We supply car makers and fleets with roadside kits, and drivers need a folding warning triangle to stand on the road behind a stopped car.
It must be seen by day and by headlamp, and live in the boot until needed.

1. Volume: 200,000 a year.
2. Approval dimensions: sides of 450 to 550 mm, measured to the sharp corners; a red reflecting strip 25 to 50 mm wide along each side, with edging no wider than 5 mm; at least 315 cm² of fluorescent red inside the strips; an open triangle in the centre with sides of at least 70 mm.
3. The lower edge stands 50 to 300 mm above the road.
4. It returns headlamp light from straight ahead and from up to 40° to either side.
5. Folded, it fits a boot recess of 480 × 65 × 45 mm, everything included.
6. Mass: no more than 0.6 kg.
7. One person sets it up by hand, without tools or loose pieces. Half-raised parts stay where they are left. No fastening needs more than 40 N.
8. It stands on a slope of 20° in any direction. On level ground it takes a 50 N press down on the middle of its lower edge.
9. It should stand in a 60 km/h wind.
10. It spends years in a boot that gets hot in summer, then has to work in rain and spray.
11. The maker is a plastics moulder with a press shop. Moulds open along one line, without slides, and there is no labour for drilling mouldings.

**Design reasoning**

**What the road and the boot ask**

The frame is about 456 mm a side and must pack into a slot 65 mm high, so it has to come apart into bars. The stand carries 50 N plus about 5 N of its own weight: 14 N a foot on four even feet.

Wind is the hard case. At 60 km/h the pressure is about 167 Pa. On 0.087 m² with a drag factor of 1.2 that is 17.4 N, acting 0.193 m up: 3.4 N·m. At the 0.6 kg limit the feet would have to reach 0.58 m to the front and rear. Plain legs that long don't fit a 480 mm recess. Needs 5, 6 and 9 conflict; the model keeps the pack and the mass, and the wind check says what must change.

**Design decisions**

1. **Three bars, two pivots and one snap.** The side bars turn on the ends of the base and fasten at the top. The pivots are 394 mm apart and the bars 36 mm wide, so the sharp-cornered side is 394 + 36√3 = 456 mm and the pack is 430 mm long. A 500 mm side would also fit, at 474 mm, but adds mass and wind area.

2. **Bars that fold without bending.** The right bar lies in front of the base and the left bar behind it. Bars stacked face to face would make the thinnest pack, but the press stud and its socket each stand 5 mm off their bars. Those bars would be stored sprung in a hot boot, and plastic creeps. Tall bosses therefore hold each side bar 6 mm from the base, which leaves just under 1 mm at the snap.

3. **Leaning pivots.** The side bars are then 17.5 mm apart at the pivots but must be 6.5 mm apart at the snap. Each pivot leans 0.9° to close that difference over the height. To pass over the stud, the right bar springs 0.7°, or 4.8 mm at its tip; the stud enters the socket by 3.5 mm. The strain is 3 × 4.8 × 2.75 / 394² = 0.03 %.

4. **Pivots that hold their place.** Under each rivet head a wave washer, 1.3 mm high free, is held at 0.85 mm: 0.45 mm × 250 N/mm = 112 N. With friction of 0.2 on two faces at about 5 mm radius, that gives 0.2 N·m. A level 70 g bar needs 0.14 N·m. Each leg has two such washers, nested, for 224 N and 0.4 N·m: the 50 N press loads a leg's rivet with 219 N, and a single washer would give and let the frame sink a few millimetres. The rivet's shoulder sets the squeeze, so the riveting press doesn't.

5. **Sealed cube-corner reflectors.** Each lens is transparent red acrylic, smooth in front, with cube corners 2.2 mm across behind. They work by total reflection, so they need dry air, and a weld runs round the rim and both end holes. The cubes in the two lengthwise halves are canted 6° in opposite directions, and those in six round patches 12°, to widen the angle. Even at 12°, head-on light meets every face at 49° or more, above acrylic's critical angle of 42°. The price is some head-on brightness.

6. **A film that stays clear of the bars.** A 0.3 mm fluorescent PVC sheet hangs from two steel hooks and the left bar's tip, all behind that bar's sweep. Raising the bar spreads it. The opening between the bars is 476 cm²; an 82 mm vent takes 29 cm².

7. **Four short legs.** Three feet of the same reach would save a leg, but the tipping line would pass less than 80 mm from the centre instead of about 145 mm. The legs fold inward under the base. The rear rivets are 160 mm from the middle, so 150 mm legs don't meet. The front rivets are at 126 mm and those legs cross, so their ears are skewed 1.5° to pass one above the other.

8. **Sloping ears.** Each leg turns under an ear that slopes 20°. It lies level when stowed and points down when open, which lifts the lower edge 61 mm. The stop is at 100° and the tip is lowest near 90°, so on level ground weight holds the leg open. On a side slope the drag of its wave washers does.

9. **Steel strip for the stand.** The leg's weakest section is the flat 14 × 2.5 mm root: 14 N × 141 mm / 14.6 mm³ = 135 MPa, against 355 MPa for S355. A 4 mm wire would reach 314 MPa. Ears moulded on the base, 18 mm wide and 2.5 mm thick, would see 14 N × 147 mm / 18.8 mm³ = 110 MPa, about three times what ABS bears; 6 mm thick ears would sink and warp beside a 1.5 mm floor. So each end gets a bent 2.5 mm steel bracket that carries two legs and a film hook. It is S500MC: in S355 the corners of its bend reliefs could yield locally from about 18 N a foot, too near the press's 14 N. The stronger steel raises that to 18 × 500 / 355 = 25 N.

**Making 200,000 a year**

- **Backings:** injection-moulded black ABS, with 1.5 mm floor and rims and 1° draft. Every hole is cored. The leaning bores have 1.5° of draft, which leaves 0.6° along the mould's pull.
- **Lenses:** injection-moulded, with an insert for the cubes. The edge gate is trimmed to 0.5 mm or less; play and a pocket in the rim give it 0.7 mm.
- **Film:** one stroke of a steel-rule die cuts outline, vent and holes.
- **Brackets:** progressive die, with bend radii of one thickness, which S500MC takes, then tumbled and painted.
- **Legs:** blanked to the final outline, ridged in one stroke, tumbled and painted.
- **Rivets:** cold-headed C10C steel, zinc-plated for the pivots and blackened for the legs.
- **Bought:** press stud, eyelets, and wave, thrust and plain washers.

**Assembly**

1. Blow out each tray, lay in its lens and weld it ultrasonically.
2. Rivet two legs, each with two nested wave washers, to each bracket.
3. Eyelet the film's lower corners to the hooks.
4. Put the brackets on the base's eight pegs, fold the film aside and heat-stake the pegs.
5. Clinch cap and socket through the right bar's tip.
6. Hang the film on the left bar's tip; clinch post and stud through it.
7. Place the side bars, insert the pivot rivets and roll their tails over washers inside the bosses.
8. Open, snap, stand, fold and pack.

**Check against the brief**

- Volume: not shown yet. The processes suit it and no piece is machined, but cavities, cycle times and assembly stations for 600,000 lenses and 600,000 backings a year have to be worked out before release.
- Side: met, 456 mm. It is near the lower limit, so moulding shrinkage needs watching.
- Strip and edging: met, 30 mm and 3 mm.
- Fluorescent area and centre opening: met, 447 cm² and 82 mm.
- Lower edge: met, 61 mm.
- Reflection to 40°: to be tested on moulded lenses, with head-on brightness.
- Folded size: met. The rigid pack is 430 × 55 × 39.7 mm, and the film folded along its back adds about 2 mm.
- Mass: met as drawn, about 0.5 kg against 0.6 kg, but not with the ballast that the wind calls for.
- Setting up: met for tools and loose pieces. Pivot drag is to be tested, as is the snap's force.
- Slope: met by hand sum for tipping. The feet reach about 145 mm and the centre of mass is about 120 mm up, so it tips near 50°. Not sliding takes friction of tan 20° = 0.36. The wind sums below assume about 0.6, which is to be tested on a wet road; if the steel feet slip, they need rubber tips.
- 50 N press: to be tested. Legs and ears have margin, and the corners of the brackets' bend reliefs may yield locally only from about 25 N a foot, against 14 N. The press also loads each leg's rivet with 14 N × 141 / 9 = 219 N, against the 224 N of its two wave washers. That leaves almost no margin: under a harder push the washers give and the frame sinks a few millimetres. The stand is not for leaning on. Uneven feet would use up that margin too, so the leg washers must be stiffer, as the ballast below also requires.
- 60 km/h wind: **missed**. 4.9 N × 0.145 m = 0.7 N·m holds it, so it tips near 28 km/h and slides at about 25. It would need about 2.4 kg in all not to tip, and 2.9 kg not to slide. One that blows over leaves the stopped car unmarked, so before release at least 2.4 kg of ballast must be fixed to the stand, and the buyer has to raise the mass limit to 3 kg or more. In steel that is 306 cm³; its shape, its place in the pack and its fastening have to be worked out. The press then puts (28 + 50) / 4 = 20 N on a foot, below the 25 N at which the reliefs may yield, but loads each leg's rivet with 20 N × 141 / 9 = 313 N, so the washers give and the frame sinks a few millimetres. Washers that press with more than 313 N, with a margin for uneven feet, have to be chosen before release. A 20° side slope can turn a leg with 7 N × sin 20° × 0.141 m = 0.34 N·m, against the washers' 0.4 N·m. The folded size, the hold on a side slope, the press and the 60 km/h wind must be tested with the ballast on, the wind on a wet road too, as 2.4 kg leaves no margin against sliding. The model doesn't have the ballast yet.
- Heat and rain: to be tested. No bar is stored bent; the welds need a leak test, and the painted steel and blackened leg rivets a salt-spray test. If they rust, they need zinc: beneath the paint, and in place of the blackening.
- Straight-pull moulds, no drilling: met.

Other trade-offs: a loose lens may bow about 2 mm and relies on the weld to hold it flat; the legs have one coat of paint; cut all one way up, the film wastes about half its roll.

design.py (build123d, millimetres) builds the pieces and their assembly, and ends with product, the parts list, where each made piece names the folder of its shop programs.

FILE: design.py
from math import asin, atan, ceil, copysign, cos, degrees, radians, sin, sqrt, tan

from build123d import *


LEFT, RIGHT = REAR, FRONT = -1, 1

# Bars lie along x and face +z; the back of a backing is z = 0. Their lower ends are round like the top ones
SPAN = 394  # pivot to pivot
BAR_W, BAR_T = 36, 5.5
RIM, RIM_R = 1.5, 0.5
FLOOR, FLOOR_R, DRAFT = 1.5, 0.4, 1
PIVOT_HOLE, RIVET_HOLE = 6, 4.2
BOSS_D = 12  # passes through the lens, bears the rivet's squeeze and is the pivot's friction face
COLLAR_D, COLLAR_H = 8, 0.5  # behind a side bar's tip; the film hangs on it, clear of the snap's clinch
WELD_RIDGE = 0.3  # energy director, drawn unmelted: the weld lets the lens sink by as much
SWING = 60
HEIGHT = SPAN * sin(radians(SWING))
TIP, FOOT = PIVOTS = [(-SPAN / 2, 0), (SPAN / 2, 0)]

# Base backing
GAP = 6  # to each folded side bar: stud and socket pass the base with 1 to spare
SINK_D, SINK_FLOOR, SINK_DRAFT = 9.3, 3, 1.5  # takes a pivot rivet's tail and washer
REST_W, REST_T, REST_L, REST_LAP = 16, 3, 19.5, 4.5  # stops the folded right bar
PAD = 0.5  # under each bracket
PEG_D, PEG_HEAD_D, PEG_HEAD_T, PEG_HEAD_R = 4, 7.5, 1.8, 1  # heat-staked over the bracket

# Lens: the foot of its skirt is z = 0.
LENS_PLAY = 0.3
LENS_W = BAR_W - 2 * (RIM + LENS_PLAY)
LENS_HOLE = BOSS_D + 2 * LENS_PLAY
LENS_T, LENS_WALL = 3.5, 1.2
SKIRT = 1.2
GATE_W = 8  # in the middle of one long edge
POCKET_W, POCKET_DEPTH, POCKET_R = GATE_W + 1, 0.4, 3  # inside each rim of a tray: clears the gate's vestige
CELL = 2.2  # cube corners: across the flats of their hexagons
CELL_AIR = 0.25  # behind their tips
CELL_TILT = degrees(atan(1 / sqrt(2)))  # stands a cube on its corner
FIELD_CANT, PATCH_CANT = 6, 12  # of the cubes, across the bar: they return light from 30 and 40 degrees aside
MITRE = 30  # the field of cubes ends aslant through each pivot
PATCH_D, PATCH_PITCH, PATCH_STEPS = 27, 49, (-3, -2, -1, 1, 2, 3)
PATCHES = [(k * PATCH_PITCH, 0) for k in PATCH_STEPS]
PATCH_DEPTH, PATCH_BEVEL = 0.2, 45  # the fine line round each patch
MARK_D, MARK_X, MARK_Y = 6, SPAN / 2 - 11, 10  # round mark in each plain corner

# Leg: its ridge runs along x from the rivet, and z = 0 is the middle of the strip.
LEG_LENGTH = 150
LEG_W, EYE_W = 12, 14  # in the flat
LEG_T = 2.5
HEEL, HEEL_R = 13.5, 1.5  # behind the rivet
RIDGE_FROM, RIDGE_TO = 15, LEG_LENGTH - LEG_W / 2
RUN_OUT = [(0, 0), (3, 6), (6, 20), (9, 34), (12, 40)]  # length and fold of the flanks, from flat to V
FLANK = RUN_OUT[-1][1]
CREST_R = 4  # in the middle of the strip
ROOT_ROWS = [(RIDGE_FROM + x, fold, EYE_W - (EYE_W - LEG_W) * fold / FLANK) for x, fold in RUN_OUT]
TIP_ROWS = [(RIDGE_TO - x, fold, LEG_W) for x, fold in reversed(RUN_OUT)]
LEG_OPEN = 100  # from stowed. Its tip is lowest near 90, so the weight presses an open leg against its stop.

# Bracket: x runs from the front leg's rivet, y from the base's middle, z from the middle of the sheet.
BRACKET_X = 126
EAR_NOSE, EAR_R = 9, 4  # beyond the rivet; the open leg bears under it
EAR_OUT = 12
SHEET, BEND_R, BEND_K = LEG_T, 2.5, 0.38
SLIT, RELIEF, CORNER_R = 3, 1.5, 1.4
PLATE_X, PLATE_W, PLATE_H = 20, 36, 34
PILOT_D, PILOT_Y = 15, 5  # also lightens the plate
WING_END, WING_ROOT = -9, 4  # upper edges of the wings beside the plate
PEGS = [(PLATE_X + x, y) for x in (-12, 12) for y in (-11, 11)]
EAR_Y, SLOPE = -BAR_W / 2 - 1, 20  # under a sloping ear, a leg that is level when stowed points down when open
EAR_PITCH = 34  # the rear ear stands further out, so that the stowed rear legs don't meet
SKEW = 1.5  # of both front ears, so that the left front leg stows above the right one
FINGER = 9.5  # hangs beside each ear: the stowed leg meets its face, the open leg's heel its edge
HOOK_W, HOOK_R = 12, 5.5  # the hook stops the folded left bar, and carries the film behind it
HOOK_DROP, HOOK_ROOM = 0.5, 3  # under and behind that bar
HOOK_X = EAR_PITCH + EAR_OUT + SLIT + HOOK_W / 2
HOOK_Y = BEND_R - BAR_W / 2 - HOOK_DROP
HOOK_BACK = GAP + BAR_T + HOOK_ROOM + SHEET
HOOK_FLAT = HOOK_BACK - PAD - 2 * (SHEET + BEND_R)
EAR_RUN = EYE_W / 2 + (BEND_R + SHEET + LEG_T) * tan(radians(SLOPE)) - BEND_R / cos(radians(SLOPE))  # bend to rivet
STOP_BACK = EYE_W / 2 + LEG_T * tan(radians(SLOPE)) + SHEET / cos(radians(SLOPE))  # rivet to the finger's far face
STOP_IN = EYE_W / 2 / sin(radians(LEG_OPEN)) - STOP_BACK / tan(radians(LEG_OPEN))  # and to its edge

# Film: the origin lies between its two eyelets.
FILM_T, FILM_MARGIN, FILM_TOP = 0.3, 10, 5
EYELET_Y = -7  # from the base's middle
EYELET_D, EYELET_FLANGE, EYELET_HOLE, COLLAR_HOLE = 6, 12, 6.2, 9
EYELETS = [(side * (BRACKET_X + HOOK_X), 0) for side in (LEFT, RIGHT)]
FILM_HOLES = [*[(at, EYELET_HOLE) for at in EYELETS], ((0, HEIGHT - EYELET_Y), COLLAR_HOLE)]
FILM_CORNERS = [*EYELETS, (0, HEIGHT - EYELET_Y + FILM_TOP)]
VENT_SIDE, VENT_R, VENT_Y = 82, 4, HEIGHT / 3 - EYELET_Y

# Washers: outside, bore, thickness
RIVET_WASHER = (9, 4.3, 0.8)  # ISO 7089 M4
THRUST_WASHER = (12, 6, 0.5)  # DIN 988

# Single-wave spring washers, one on each pivot rivet and two nested on each leg rivet; zinc-plated mechanically, which leaves them tough
WAVE_D, WAVE_BORE, WAVE_T = 12, 6.2, 0.45
WAVE_H = 0.85  # as fitted; free it is 1.3 high, so it presses with 110 N and takes up paint and tolerances

# Semi-tubular shoulder rivets; the wave washers go on first, under the head
RIVET_D, TAIL_D, TAIL_BORE = PIVOT_HOLE - 0.2, 4, 2.6
HEAD_D, HEAD_T, HEAD_R = 12.5, 1.5, 1.2
CURL_D, CURL_T, CURL_R = 6.5, 0.7, 0.5
PIVOT_GRIP = WAVE_H + THRUST_WASHER[2] + BAR_T + SINK_FLOOR
LEG_GRIP = WAVE_T + WAVE_H + LEG_T

# Ring-spring press stud, line 24
CAP_D, CAP_T, CAP_R = 15, 2.5, 1.8
POST_D, POST_T = 14, 0.8
SNAP_D, SNAP_H, SNAP_WALL, STEM_D, CLINCH = 14, 6, 0.4, 4, 1
SOCKET_H, SOCKET_BORE, RACE_D, RACE_H = 4.5, 10.2, 12.5, 1.4
STUD_H, STUD_NECK_D, STUD_BORE, BULB_D, BULB_Z = 5, 9.4, 8, 9.8, 3.5
RING_WIRE, RING_Z, RING_GAP = 1, 2.8, 15
BOW = 0.7  # degrees that the right bar springs while its socket is lifted over the stud
# Both pivots lean by this angle: unbent, the bars lie apart when folded and meet at the snap when raised
TOE = degrees(atan((GAP + (BAR_T - SNAP_H - COLLAR_H) / 2) / (HEIGHT + RACE_D / 2)))


def turned(profile):
    """A body of revolution about z, from (radius, z) corners."""
    with BuildPart() as body:
        with BuildSketch(Plane.XZ):
            Polygon(*profile, align=None)
        revolve()
    return body.part


def tube(outside, bore, length):
    with BuildPart() as body:
        with BuildSketch():
            Circle(outside / 2)
            Circle(bore / 2, mode=Mode.SUBTRACT)
        extrude(amount=length)
    return body.part


def plain_tray():
    floor = Plane.XY.offset(FLOOR)
    with BuildPart() as pockets:
        with BuildSketch(floor):
            RectangleRounded(POCKET_W + 2 * POCKET_R, BAR_W - 2 * (RIM - POCKET_DEPTH), POCKET_R)
        extrude(amount=BAR_T, taper=-DRAFT)
        fillet(pockets.edges().group_by(Axis.Z)[0], FLOOR_R)
    with BuildPart() as tray:
        with BuildSketch():
            SlotCenterToCenter(SPAN, BAR_W)
        extrude(amount=BAR_T, taper=DRAFT)
        fillet(tray.edges().group_by(Axis.Z)[-1], RIM_R)
        with BuildSketch(floor):
            SlotCenterToCenter(SPAN, BAR_W - 2 * RIM)
        extrude(amount=BAR_T, taper=-DRAFT, mode=Mode.SUBTRACT)
        with BuildSketch(floor), Locations(PIVOTS):
            Circle(BOSS_D / 2)
        extrude(amount=BAR_T - FLOOR, taper=DRAFT)
        fillet(tray.edges().group_by(Axis.Z)[1], FLOOR_R)
        add(pockets.part, mode=Mode.SUBTRACT)
        # Weld ridges circle the rim and both bosses, so that the cubes stay dry.
        with BuildSketch(floor, mode=Mode.PRIVATE) as seam:
            SlotCenterToCenter(SPAN, LENS_W - SKIRT)
        with BuildSketch(Plane.YZ), Locations(((LENS_W - SKIRT) / 2, FLOOR)):
            RegularPolygon(WELD_RIDGE, 4)
        sweep(path=seam.sketch.wire())
        ring = (LENS_HOLE + SKIRT) / 2
        with Locations(floor), Locations(PIVOTS):
            add(turned([(ring - WELD_RIDGE, 0), (ring + WELD_RIDGE, 0), (ring, WELD_RIDGE)]))
    return tray.part


def make_side_backing():
    with BuildPart() as backing:
        add(plain_tray())
        with BuildSketch(), Locations(TIP):
            Circle(COLLAR_D / 2)
        extrude(amount=-COLLAR_H)
        for end, d in ((TIP, RIVET_HOLE), (FOOT, PIVOT_HOLE)):
            with Locations(end):
                Hole(d / 2)
    return backing.part


def pivot_seat(side):
    """The face of the base's tall boss on which a side bar turns; z points into that bar."""
    return Pos(side * SPAN / 2, 0, BAR_T / 2) * Rot(0, 90 - side * 90, 0) * Rot(-TOE, 0, 0) * Pos(0, 0, BAR_T / 2 + GAP)


def pivot_bore(side):
    slope, depth = tan(radians(SINK_DRAFT)), GAP + BAR_T + FLOOR
    return pivot_seat(side) * turned([
        (0, 0), (PIVOT_HOLE / 2, 0), (PIVOT_HOLE / 2 + SINK_FLOOR * slope, -SINK_FLOOR), (SINK_D / 2, -SINK_FLOOR),
        (SINK_D / 2 + (depth - SINK_FLOOR) * slope, -depth), (0, -depth)])


def peg(staked):
    """It stands on z = 0. As moulded it is as much longer as its head needs."""
    with BuildPart() as head:
        with BuildSketch(Plane.XY.offset(SHEET)):
            Circle(PEG_HEAD_D / 2)
        extrude(amount=PEG_HEAD_T)
        fillet(head.edges().group_by(Axis.Z)[-1], PEG_HEAD_R)
    with BuildPart() as body:
        with BuildSketch() as root:
            Circle(PEG_D / 2)
        extrude(amount=SHEET + (0 if staked else head.part.volume / root.sketch.area), taper=DRAFT / 2)
        if staked:
            add(head.part)
    return body.part


def make_base_backing(staked=True):
    with BuildPart() as base:
        add(plain_tray())
        for side, root in ((LEFT, 0), (RIGHT, FLOOR)):
            # The tall bosses: the left one stands to the rear, the right one to the front.
            with BuildSketch(Plane.XY.offset(root)), Locations((side * SPAN / 2, 0)):
                Circle(BOSS_D / 2)
            extrude(amount=side * (BAR_T + GAP), taper=DRAFT)
            with BuildSketch(pivot_seat(side)):
                Circle(BOSS_D)
            extrude(amount=BAR_T + GAP, mode=Mode.SUBTRACT)
            add(pivot_bore(side), mode=Mode.SUBTRACT)
            with BuildSketch(), Locations((side * (BRACKET_X + PLATE_X), 0)):
                RectangleRounded(PLATE_W, PLATE_H, EAR_R)
            extrude(amount=-PAD)
            with Locations([Pos(side * (BRACKET_X + x), y, -PAD) * Rot(180, 0, 0) for x, y in PEGS]):
                add(peg(staked))
        # The right bar's rest laps on to the rim.
        for height, length in ((REST_T, REST_L), (REST_T + RIM - FLOOR_R, REST_LAP)):
            with BuildSketch(), Locations((-SPAN / 2, -BAR_W / 2 - REST_T)):
                RectangleRounded(REST_W, height, RIM_R, align=(Align.CENTER, Align.MIN))
            extrude(amount=length, taper=DRAFT)
    return base.part


def allowance(angle):
    return radians(abs(angle)) * (BEND_R + BEND_K * SHEET)


def ear_line(side, way):
    """Where an ear's bend starts. A front ear is skewed about its open leg's tip, so that all four tips stay level."""
    tip = -side * RIDGE_TO * cos(radians(LEG_OPEN))
    return Pos(tip, EAR_Y) * Rot(0, 0, SKEW) * Pos(-tip, 0) if way == FRONT else Pos(side * EAR_PITCH, EAR_Y)


def bent(angle):
    """From where a bend starts, along x, to where it ends; what lies toward -y folds toward +z."""
    radius = copysign(BEND_R + SHEET / 2, angle)
    return Pos(0, 0, radius) * Rot(-angle, 0, 0) * Pos(0, 0, -radius)


def bracket_flat(side):
    """The bracket's corners (place, radius), holes (place, diameter) and bends (start, width, angle) in the flat."""
    corners, bends = [], []
    holes = [(Pos(side * PLATE_X, PILOT_Y), PILOT_D), *[(Pos(side * x, y), RIVET_HOLE) for x, y in PEGS]]
    finger, inner = EAR_OUT + SLIT - EAR_PITCH, SLIT - STOP_IN
    knee = -allowance(90 - SLOPE)
    nose = knee - EAR_RUN - EAR_NOSE
    for way, first, last in ((FRONT, WING_END - EAR_Y, RELIEF), (REAR, RELIEF, HOOK_Y + RELIEF - EAR_Y)):
        line = ear_line(side, way)
        corners += [(line * Pos(side * x, y), r) for x, y, r in (
            (finger, first, CORNER_R), (finger, -FINGER, CORNER_R), (-STOP_IN, -FINGER, CORNER_R),
            (-STOP_IN, RELIEF, CORNER_R), (inner, RELIEF, CORNER_R), (inner, nose, EAR_R),
            (EYE_W / 2, nose, EAR_R), (EAR_OUT, knee - SHEET, EAR_R), (EAR_OUT, last, CORNER_R))]
        holes.append((line * Pos(0, knee - EAR_RUN), RIVET_HOLE))
        bends.append((line * Pos(side * (EAR_OUT + inner) / 2, 0), EAR_OUT - inner, way * (90 - SLOPE)))
    elbow = HOOK_Y - allowance(90) - HOOK_FLAT
    eye = elbow - allowance(90) - (EYELET_Y - HOOK_Y)
    corners += [(Pos(side * x, y), r) for x, y, r in (
        (HOOK_X - HOOK_W / 2, HOOK_Y + RELIEF, CORNER_R), (HOOK_X - HOOK_W / 2, eye - HOOK_W / 2, HOOK_R),
        (HOOK_X + HOOK_W / 2, eye - HOOK_W / 2, HOOK_R), (HOOK_X + HOOK_W / 2, WING_END, CORNER_R),
        (PLATE_X + PLATE_W / 2, WING_ROOT, EAR_R), (PLATE_X + PLATE_W / 2, PLATE_H / 2, EAR_R),
        (PLATE_X - PLATE_W / 2, PLATE_H / 2, EAR_R), (PLATE_X - PLATE_W / 2, WING_ROOT, EAR_R))]
    holes.append((Pos(side * HOOK_X, eye), EYELET_HOLE))
    bends += [(Pos(side * HOOK_X, y), HOOK_W, REAR * 90) for y in (elbow, HOOK_Y)]
    return corners, holes, bends


def bracket(side):
    corners, holes, bends = bracket_flat(side)
    with BuildPart() as body:
        with BuildSketch():
            with BuildLine():
                FilletPolyline([place.position for place, r in corners], radius=[r for place, r in corners], close=True)
            make_face()
            for place, d in holes:
                with Locations(place):
                    Circle(d / 2, mode=Mode.SUBTRACT)
        extrude(amount=SHEET / 2, both=True)
        for start, width, angle in bends:
            beyond = Box(width + SLIT / 2, 2 * BAR_W, 2 * BAR_W, align=(Align.CENTER, Align.MAX, Align.CENTER), mode=Mode.PRIVATE)
            flange = (start * Pos(0, -allowance(angle))).inverse() * body.part & beyond
            add(start * beyond, mode=Mode.SUBTRACT)
            with BuildSketch(start * Rot(90, 0, 0)):
                Rectangle(width, SHEET)
            middle = start * Rot(0, 90 + copysign(90, angle), 0) * Pos(0, 0, -BEND_R - SHEET / 2)
            revolve(axis=middle.x_axis, revolution_arc=abs(angle))
            add(start * bent(angle) * flange)
    return body.part


def make_left_bracket():
    return bracket(LEFT)


def make_right_bracket():
    return bracket(RIGHT)


def cubes(zone, cant):
    """Cube corners, row by row, over the half of a zone that lies toward +y."""
    tilt, reach = CELL_TILT - cant, zone.bounding_box().max
    pitch, teeth = CELL / 2 / sin(radians(tilt)), 2 * ceil(reach.X / CELL + 1)
    zigzag = [(k * CELL / 2, k % 2 * CELL / 2) for k in range(-teeth, teeth + 1)]
    with BuildPart() as row:
        with BuildSketch(Plane.XZ.rotated((-tilt, 0, 0))):
            Polygon(*zigzag, (teeth * CELL / 2, 2 * CELL), (-teeth * CELL / 2, 2 * CELL), align=None)
        extrude(amount=pitch * cos(radians(tilt)))
    first, *others = [Pos(k % 2 * CELL / 2, k * pitch, CELL_AIR) * row.part for k in range(ceil(reach.Y / pitch) + 1)]
    with BuildPart() as half:
        extrude(zone, amount=LENS_T - LENS_WALL / 2)
        split(bisect_by=Plane.XZ, keep=Keep.BOTTOM)
    return half.part & first.fuse(*others, glue=True)


def make_lens():
    with BuildSketch() as patches, Locations(PATCHES):
        Circle(PATCH_D / 2)
    with BuildSketch() as field:
        SlotCenterToCenter(SPAN, LENS_W - SKIRT)
        Trapezoid(SPAN + LENS_W / tan(radians(MITRE)), LENS_W, MITRE, mode=Mode.INTERSECT)
        with Locations(PIVOTS):
            Circle((LENS_HOLE + SKIRT) / 2, mode=Mode.SUBTRACT)
        add(patches.sketch, mode=Mode.SUBTRACT)
    # The cubes of the two lengthwise halves face opposite ways.
    patch, halves = cubes(Circle(PATCH_D / 2), PATCH_CANT), (Pos(), Rot(0, 0, 180))
    prisms = [half * cubes(half * field.sketch, FIELD_CANT) for half in halves]
    prisms += [Pos(at) * half * patch for at in PATCHES for half in halves]
    with BuildPart() as lens:
        with BuildSketch():
            SlotCenterToCenter(SPAN, LENS_W)
        extrude(amount=LENS_T, taper=DRAFT)
        with BuildSketch():
            SlotCenterToCenter(SPAN, LENS_W - 2 * SKIRT)
            with Locations(PIVOTS):
                Circle(LENS_HOLE / 2 + SKIRT, mode=Mode.SUBTRACT)
        extrude(amount=LENS_T - LENS_WALL, taper=DRAFT, mode=Mode.SUBTRACT)
        with BuildSketch(), Locations(PIVOTS):
            Circle(LENS_HOLE / 2)
        extrude(amount=LENS_T, taper=-DRAFT, mode=Mode.SUBTRACT)
        with BuildSketch(Plane.XY.offset(LENS_T)):
            add(patches.sketch)
            with Locations((-MARK_X, MARK_Y), (MARK_X, MARK_Y)):
                Circle(MARK_D / 2)
        extrude(amount=-PATCH_DEPTH, taper=PATCH_BEVEL, mode=Mode.SUBTRACT)
        add(prisms)
    return lens.part


def make_film():
    with BuildPart() as film:
        with BuildSketch():
            Polygon(*FILM_CORNERS, align=None)
            offset(amount=FILM_MARGIN)
            for at, d in FILM_HOLES:
                with Locations(at):
                    Circle(d / 2, mode=Mode.SUBTRACT)
            with BuildSketch(mode=Mode.SUBTRACT) as vent:
                with Locations((0, VENT_Y)):
                    RegularPolygon(VENT_SIDE / sqrt(3), 3, rotation=90)
                fillet(vent.vertices(), VENT_R)
        extrude(amount=FILM_T / 2, both=True)
    return film.part


def leg_section(x, fold, width):
    """The strip across the leg at x, its flanks folded down by that angle."""
    crest, edges, rims = CREST_R * radians(FLANK), [], []
    for skin in (-LEG_T / 2, LEG_T / 2):
        if fold:
            radius = crest / radians(fold)
            top = CenterArc((0, -radius), radius + skin, 90 - fold, 2 * fold)
        else:
            top = Line((crest, skin), (-crest, skin))
        flanks = [PolarLine(top @ 0, width / 2 - crest, -fold), PolarLine(top @ 1, width / 2 - crest, 180 + fold)]
        edges += [top, *flanks]
        rims.append([flank @ 1 for flank in flanks])
    edges += [Line(under, over) for under, over in zip(*rims)]
    return Plane.YZ.offset(x) * Face(Wire(edges))


def leg_ends():
    """The flat eye with its heel, and the flat tip."""
    with BuildSketch() as ends:
        with Locations((RIDGE_FROM, 0)):
            Rectangle(HEEL + RIDGE_FROM, EYE_W, align=(Align.MAX, Align.CENTER))
        fillet(ends.vertices().group_by(Axis.X)[0], HEEL_R)
        Circle(PIVOT_HOLE / 2, mode=Mode.SUBTRACT)
        with Locations((RIDGE_TO, 0)):
            Circle(LEG_W / 2)
            Rectangle(LEG_W, EYE_W, align=(Align.MAX, Align.CENTER), mode=Mode.SUBTRACT)
    return ends.sketch


def make_leg():
    """Blanked to its outline, then ridged between its flat ends; its edges stay square."""
    root, tip = ([leg_section(*row) for row in rows] for rows in (ROOT_ROWS, TIP_ROWS))
    with BuildPart() as leg:
        extrude(leg_ends(), amount=LEG_T / 2, both=True)
        loft(root)
        extrude(root[-1], amount=TIP_ROWS[0][0] - ROOT_ROWS[-1][0], dir=(1, 0, 0))
        loft(tip)
    return leg.part


def rivet(grip, plate):
    """As set: the head bears at z = 0, the shoulder ends at the grip, and the tail is rolled over a plate that thick."""
    curl = grip + plate
    with BuildPart() as body:
        add(turned([(0, -HEAD_T), (HEAD_D / 2, -HEAD_T), (HEAD_D / 2, 0), (RIVET_D / 2, 0), (RIVET_D / 2, grip),
                    (TAIL_D / 2, grip), (TAIL_D / 2, curl), (CURL_D / 2, curl), (CURL_D / 2, curl + CURL_T),
                    (TAIL_BORE / 2, curl + CURL_T), (TAIL_BORE / 2, curl), (0, curl)]))
        fillet(body.edges().group_by(Axis.Z)[0], HEAD_R)
        fillet(body.edges().group_by(Axis.Z)[-1], CURL_R)
    return body.part


def make_pivot_rivet():
    return rivet(PIVOT_GRIP, RIVET_WASHER[2])


def make_leg_rivet():
    return rivet(LEG_GRIP, SHEET)


def make_wave_washer():
    """Its rim bears under the rivet's head at z = 0, its smooth crown on the piece that turns. Both skins curve alike, so it nests."""
    rise = WAVE_H - WAVE_T
    radius = WAVE_D**2 / (8 * rise) + rise / 2
    with BuildPart() as washer:
        with BuildSketch(Plane.XZ):
            with Locations((0, rise - radius + WAVE_T)):
                Circle(radius)
            with Locations((0, rise - radius)):
                Circle(radius, mode=Mode.SUBTRACT)
        extrude(amount=WAVE_D, both=True)
        add(Pos(0, 0, -WAVE_H) * tube(WAVE_D, WAVE_BORE, WAVE_D), mode=Mode.INTERSECT)
    return washer.part

def eyelet(stem_d, head_d, head_t, head_r, grip):
    """A head under z = 0 and a hollow stem, clinched beyond the grip."""
    with BuildPart() as body:
        with BuildSketch():
            Circle(head_d / 2)
        extrude(amount=-head_t)
        fillet(body.edges().group_by(Axis.Z)[0], head_r)
        add(tube(stem_d, stem_d - 2 * SNAP_WALL, grip))
        with Locations((0, 0, grip)):
            add(tube(stem_d + 2 * CLINCH, stem_d - 2 * SNAP_WALL, SNAP_WALL))
    return body.part


def make_eyelet():
    with BuildPart() as body:
        add(eyelet(EYELET_D, EYELET_FLANGE, SNAP_WALL, SNAP_WALL / 2, FILM_T + SHEET))
        Hole(EYELET_D / 2 - SNAP_WALL)
    return body.part


def make_snap_cap():
    return eyelet(STEM_D, CAP_D, CAP_T, CAP_R, BAR_T + COLLAR_H + SNAP_WALL)


def make_snap_post():
    return eyelet(STEM_D, POST_D, POST_T, SNAP_WALL, BAR_T + COLLAR_H + SNAP_WALL)

def make_snap_socket():
    """Its race holds the ring."""
    with BuildPart() as socket:
        add(tube(SNAP_D, SOCKET_BORE, SOCKET_H))
        fillet(socket.edges().group_by(Axis.Z)[-1], SNAP_WALL / 2)
        add(tube(SNAP_D, STEM_D, SNAP_WALL))
        with Locations((0, 0, SOCKET_H - SNAP_WALL - RACE_H / 2)):
            Cylinder(RACE_D / 2, RACE_H, mode=Mode.SUBTRACT)
    return socket.part


def make_snap_ring():
    with BuildPart() as ring:
        with BuildSketch(Plane.XZ), Locations(((STUD_NECK_D + RING_WIRE) / 2, 0)):
            Circle(RING_WIRE / 2)
        revolve(revolution_arc=360 - RING_GAP)
    return ring.part


def make_snap_stud():
    """The bulb slopes both ways, so that the ring rides on and off."""
    flange, neck = SNAP_H - SOCKET_H, STUD_NECK_D / 2
    return turned([(STEM_D / 2, 0), (SNAP_D / 2, 0), (SNAP_D / 2, SNAP_WALL), (RACE_D / 2, flange), (neck, flange),
                   (neck, RING_Z), (BULB_D / 2, BULB_Z), (STUD_BORE / 2 + SNAP_WALL, STUD_H),
                   (STUD_BORE / 2, STUD_H), (STUD_BORE / 2, SNAP_WALL), (STEM_D / 2, SNAP_WALL)])


def hinge(name, on, moves, place, travel, **more):
    """A joint about the z axis of a place."""
    return {"name": name, "type": "hinge", "on": on, "moves": moves, "at": place.position,
            "axis": place.z_axis.direction, "range": travel, **more}


if __name__ == "__main__":
    side_backing, lens, leg, film_eyelet = make_side_backing(), make_lens(), make_leg(), make_eyelet()
    pivot_rivet, leg_rivet = make_pivot_rivet(), make_leg_rivet()
    rivet_washer, thrust_washer, wave_washer = tube(*RIVET_WASHER), tube(*THRUST_WASHER), make_wave_washer()
    upright, flip = Rot(90, 0, 0), Rot(180, 0, 0)

    plates = {side: Pos(side * BRACKET_X, 0, -PAD - SHEET / 2) for side in (LEFT, RIGHT)}
    corners = {"left front leg": (LEFT, FRONT), "right front leg": (RIGHT, FRONT),
               "left rear leg": (LEFT, REAR), "right rear leg": (RIGHT, REAR)}
    eyes = [plates[side] * ear_line(side, way) * bent(way * (90 - SLOPE)) * Pos(0, -EAR_RUN) * Rot(0, 90 - way * 90, 0)
            * Pos(0, 0, -(SHEET + LEG_T) / 2) * Rot(0, 0, side * way * (LEG_OPEN - 90) - 90) for side, way in corners.values()]
    lift = -(upright * eyes[0] * leg).bounding_box().min.Z

    # Bars: left behind, base in the middle, right in front
    base = Pos(0, 0, lift) * upright
    seats = [base * pivot_seat(side) for side in (LEFT, RIGHT)]
    left_foot = seats[0] * Pos(0, 0, BAR_T) * Rot(0, 180, 0) * Rot(0, 0, 180 + SWING)
    right_foot = seats[1] * Rot(0, 0, -SWING)
    left, right = (foot * Pos(-SPAN / 2, 0, 0) for foot in (left_foot, right_foot))
    left_tip, right_tip = (foot * Pos(-SPAN, 0, 0) for foot in (left_foot, right_foot))

    # The film lies wholly behind the left bar's sweep. It is drawn as one plane; its corners really lie square
    hem = base * Pos(0, EYELET_Y, -HOOK_BACK - FILM_T / 2)
    rise = (left_tip * Pos(0, 0, -COLLAR_H / 2)).position - hem.position
    film = hem * Rot(rise.get_angle(Axis.Z.direction), 0, 0)

    pivot_rivets = [seat * Pos(0, 0, PIVOT_GRIP - SINK_FLOOR) * flip for seat in seats]
    leg_rivets = [base * eye * Pos(0, 0, LEG_T / 2 - LEG_GRIP) for eye in eyes]
    leg_nests = [place * Pos(0, 0, WAVE_T) for place in leg_rivets]  # each leg's second wave washer, next to the leg

    assembly = Compound(children=[
        base * make_base_backing(),  # Base backing-1
        left * side_backing,  # Side backing-1
        right * side_backing,  # Side backing-2
        *[bar * Pos(0, 0, FLOOR + WELD_RIDGE) * lens for bar in (left, right, base * Rot(0, 0, 180))],  # Lens
        film * make_film(),  # Film-1
        *[hem * Pos(*at, -FILM_T / 2) * film_eyelet for at in EYELETS],  # Eyelet
        base * plates[LEFT] * make_left_bracket(),  # Left bracket-1
        base * plates[RIGHT] * make_right_bracket(),  # Right bracket-1
        *[base * eye * leg for eye in eyes],  # Leg
        *[place * leg_rivet for place in leg_rivets],  # Leg rivet
        *[place * pivot_rivet for place in pivot_rivets],  # Pivot rivet
        *[place * wave_washer for place in leg_rivets + leg_nests + pivot_rivets],  # Wave washer
        *[place * Pos(0, 0, WAVE_H) * thrust_washer for place in pivot_rivets],  # Thrust washer
        *[place * Pos(0, 0, PIVOT_GRIP) * rivet_washer for place in pivot_rivets],  # Rivet washer
        left_tip * Pos(0, 0, -COLLAR_H) * make_snap_post(),  # Snap post-1
        left_tip * Pos(0, 0, BAR_T) * make_snap_stud(),  # Snap stud-1
        left_tip * Pos(0, 0, BAR_T + RING_Z) * make_snap_ring(),  # Snap ring-1
        right_tip * Pos(0, 0, -COLLAR_H) * flip * make_snap_socket(),  # Snap socket-1
        right_tip * Pos(0, 0, BAR_T) * flip * make_snap_cap(),  # Snap cap-1
    ])

    front, rear = [0, -1, 0], [0, 1, 0]
    plated = {"material": "brass C260", "finish": "nickel"}
    brackets = {LEFT: "Left bracket-1", RIGHT: "Right bracket-1"}
    legs = [(k, name, brackets[side], base * eye * (flip if side == way else Pos()))
            for k, (eye, (name, (side, way))) in enumerate(zip(eyes, corners.items()), 1)]
    swing_out = 180 - SWING + int(degrees(asin((lift - BAR_W / 2) / SPAN)))  # unsnapped, the right bar can turn out to the road
    product = {
        "name": "Folding warning triangle",
        "yearly": 200000,
        "pieces": {
            "Base backing": {"folder": "base_backing", "material": "ABS", "finish": "black plastic", "set": True},
            "Side backing": {"folder": "side_backing", "material": "ABS", "finish": "black plastic"},
            "Lens": {"folder": "lens", "material": "acrylic", "finish": "#a01206 translucent plastic"},
            # Fluorescent soft PVC, with a polymeric plasticiser that spares the ABS
            "Film": {"folder": "film", "material": "PVC", "finish": "#e02408 plastic", "flexible": True},
            "Left bracket": {"folder": "left_bracket", "material": "structural steel S500MC", "finish": "black paint"},
            "Right bracket": {"folder": "right_bracket", "material": "structural steel S500MC", "finish": "black paint"},
            "Leg": {"folder": "leg", "material": "structural steel S355", "finish": "black paint"},
            "Pivot rivet": {"folder": "pivot_rivet", "material": "cold-heading steel C10C", "finish": "zinc steel", "set": True},
            "Leg rivet": {"folder": "leg_rivet", "material": "cold-heading steel C10C", "finish": "blackened steel", "set": True},
            "Wave washer": {"bought": "single-wave spring washer 6.2 x 12 x 0.45, free height 1.3, 250 N/mm",
                            "material": "spring steel", "finish": "zinc steel"},
            "Thrust washer": {"bought": "shim washer DIN 988, 6 x 12 x 0.5", "material": "steel", "finish": "zinc steel"},
            "Rivet washer": {"bought": "ISO7089 M4"},
            "Eyelet": {"bought": "eyelet 6 x 5, flange 12", **plated, "set": True},
            # The snap's parts are hollow pressings, drawn solid
            "Snap cap": {"bought": "press stud line 24, cap, stem 9.5", "grams": 1.5, **plated, "set": True},
            "Snap socket": {"bought": "press stud line 24, ring socket", "grams": 1.2, **plated},
            "Snap ring": {"bought": "press stud line 24, ring socket", "flexible": True,
                          "material": "phosphor bronze", "finish": "nickel"},
            "Snap stud": {"bought": "press stud line 24, stud", "grams": 1, **plated},
            "Snap post": {"bought": "press stud line 24, post, stem 9.5", "grams": 0.8, **plated, "set": True},
        },
        "bodies": {
            "base": ["Base backing-1", "Lens-3"],
            "right pivot": ["Thrust washer-2"],  # the right bar's foot, from which that bar springs
            "left bar": ["Side backing-1", "Lens-1", "Snap stud-1", "Snap post-1", "Thrust washer-1"],
            "right bar": ["Side backing-2", "Lens-2", "Snap cap-1", "Snap socket-1", "Snap ring-1"],
            **{name: [f"Leg-{k}"] for k, name, holder, axis in legs},
        },
        "joins": [
            ["Lens-1", "Side backing-1", "weld"],  # ultrasonic, all three
            ["Lens-2", "Side backing-2", "weld"],
            ["Lens-3", "Base backing-1", "weld"],
            *[["Base backing-1", holder, "stake"] for holder in brackets.values()],
            *[[f"Eyelet-{k}", holder, "stake"] for k, holder in enumerate(brackets.values(), 1)],
            *[[f"Eyelet-{k}", "Film-1", "crimp"] for k in (1, 2)],
            *[[f"Leg rivet-{k}", holder, "stake"] for k, name, holder, axis in legs],
            *[[f"Pivot rivet-{k}", f"Rivet washer-{k}", "stake"] for k in (1, 2)],
            ["Snap cap-1", "Snap socket-1", "stake"],
            ["Snap post-1", "Snap stud-1", "stake"],
        ],
        "joints": [
            hinge("right fold", "base", "right pivot", seats[1], [-swing_out, SWING], after={"unsnap": BOW},
                  holds_by=["Base backing-1", "Side backing-2"]),
            # Backing and lens bend as one along their whole length
            hinge("unsnap", "right pivot", "right bar", right_foot * Rot(-90, 0, 0), [0, BOW], flexes="Side backing-2",
                  holds_by=["Snap ring-1", "Snap stud-1"]),
            hinge("left fold", "base", "left bar", seats[0], [0, SWING], after={"unsnap": BOW},
                  holds_by=["Base backing-1", "Side backing-1"]),
            *[hinge(name, "base", name, axis, [0, LEG_OPEN], lifted=True, holds_by=[f"Leg rivet-{k}", f"Leg-{k}"])
              for k, name, holder, axis in legs],
        ],
        "stops": [
            {"joint": "unsnap", "at": 0, "between": ["Snap socket-1", "Snap stud-1"]},
            {"joint": "right fold", "at": SWING, "between": ["Side backing-2", "Base backing-1"]},
            {"joint": "left fold", "at": SWING, "between": ["Side backing-1", "Right bracket-1"]},
            *[{"joint": name, "at": at, "between": [f"Leg-{k}", holder]}
              for k, name, holder, axis in legs for at in (0, LEG_OPEN)],
        ],
        "slings": [["Film-1", "base", "left bar"]],
        "bends": [["Snap ring-1", "Snap stud-1"]],
        "order": [
            {"put": ["Base backing-1"]},
            {"put": ["Lens-3"], "from": front, "travel": 20},
            *[{"group": group, "steps": [
                {"put": [brackets[side]]},
                *[{"put": [copy], "from": -leg_rivets[k - 1].z_axis.direction, "travel": 30} for k in numbers
                  for copy in (f"Leg-{k}", f"Wave washer-{k + len(legs)}", f"Wave washer-{k}", f"Leg rivet-{k}")]]}
              for group, side, numbers in (("left legs", LEFT, (1, 3)), ("right legs", RIGHT, (2, 4)))],
            {"group": "stand", "steps": [
                {"put": ["Film-1"]},
                {"put": ["@left legs"], "from": front, "travel": 200},
                {"put": ["@right legs"], "from": front, "travel": 200},
                {"put": ["Eyelet-1", "Eyelet-2"], "from": rear, "travel": 20}]},
            {"put": ["@stand"], "from": rear, "travel": 200},
            {"group": "left bar", "steps": [
                {"put": ["Side backing-1"]},
                {"put": ["Lens-1"], "from": front, "travel": 20}]},
            {"group": "right bar", "steps": [
                {"put": ["Side backing-2"]},
                {"put": ["Lens-2"], "from": front, "travel": 20},
                {"put": ["Snap socket-1", "Snap ring-1"], "from": rear, "travel": 20},
                {"put": ["Snap cap-1"], "from": right.z_axis.direction, "travel": 20}]},
            {"put": ["@left bar"], "from": -left.y_axis.direction, "travel": 60},
            {"put": ["Snap stud-1"], "from": front, "travel": 20},
            {"put": ["Snap post-1"], "from": -left.z_axis.direction, "travel": 20},
            {"put": ["@right bar"], "from": front, "travel": 20},
            *[{"put": [copy], "from": seat.z_axis.direction * way, "travel": 30} for k, seat in enumerate(seats, 1)
              for copy, way in ((f"Thrust washer-{k}", 1), (f"Wave washer-{k + 2 * len(legs)}", 1),
                                (f"Pivot rivet-{k}", 1), (f"Rivet washer-{k}", -1))],
        ],
        "show": [
            {"move": {"unsnap": BOW}, "seconds": 0.3},
            {"move": {"right fold": SWING / 6}, "seconds": 0.3},
            {"move": {"right fold": SWING, "unsnap": 0}, "seconds": 0.7},
            {"move": {"left fold": SWING}, "seconds": 0.9},
            {"move": dict.fromkeys(corners, LEG_OPEN), "seconds": 1},
            {"move": dict.fromkeys(corners, 0), "seconds": 1},
            {"move": {"left fold": 0}, "seconds": 0.9},
            {"move": {"right fold": SWING / 6, "unsnap": BOW}, "seconds": 0.7},
            {"move": {"right fold": 0}, "seconds": 0.3},
            {"move": {"unsnap": 0}, "seconds": 0.3},
        ],
        # Without ballast it stands in a wind of about 25 km/h; an approved triangle bears 60.
        "spec": {"size": [SPAN + BAR_W, None, None], "grams": 500,
                 "loads": [{"on": "Base backing-1", "newtons": 50, "way": [0, 0, -1]}]},
    }
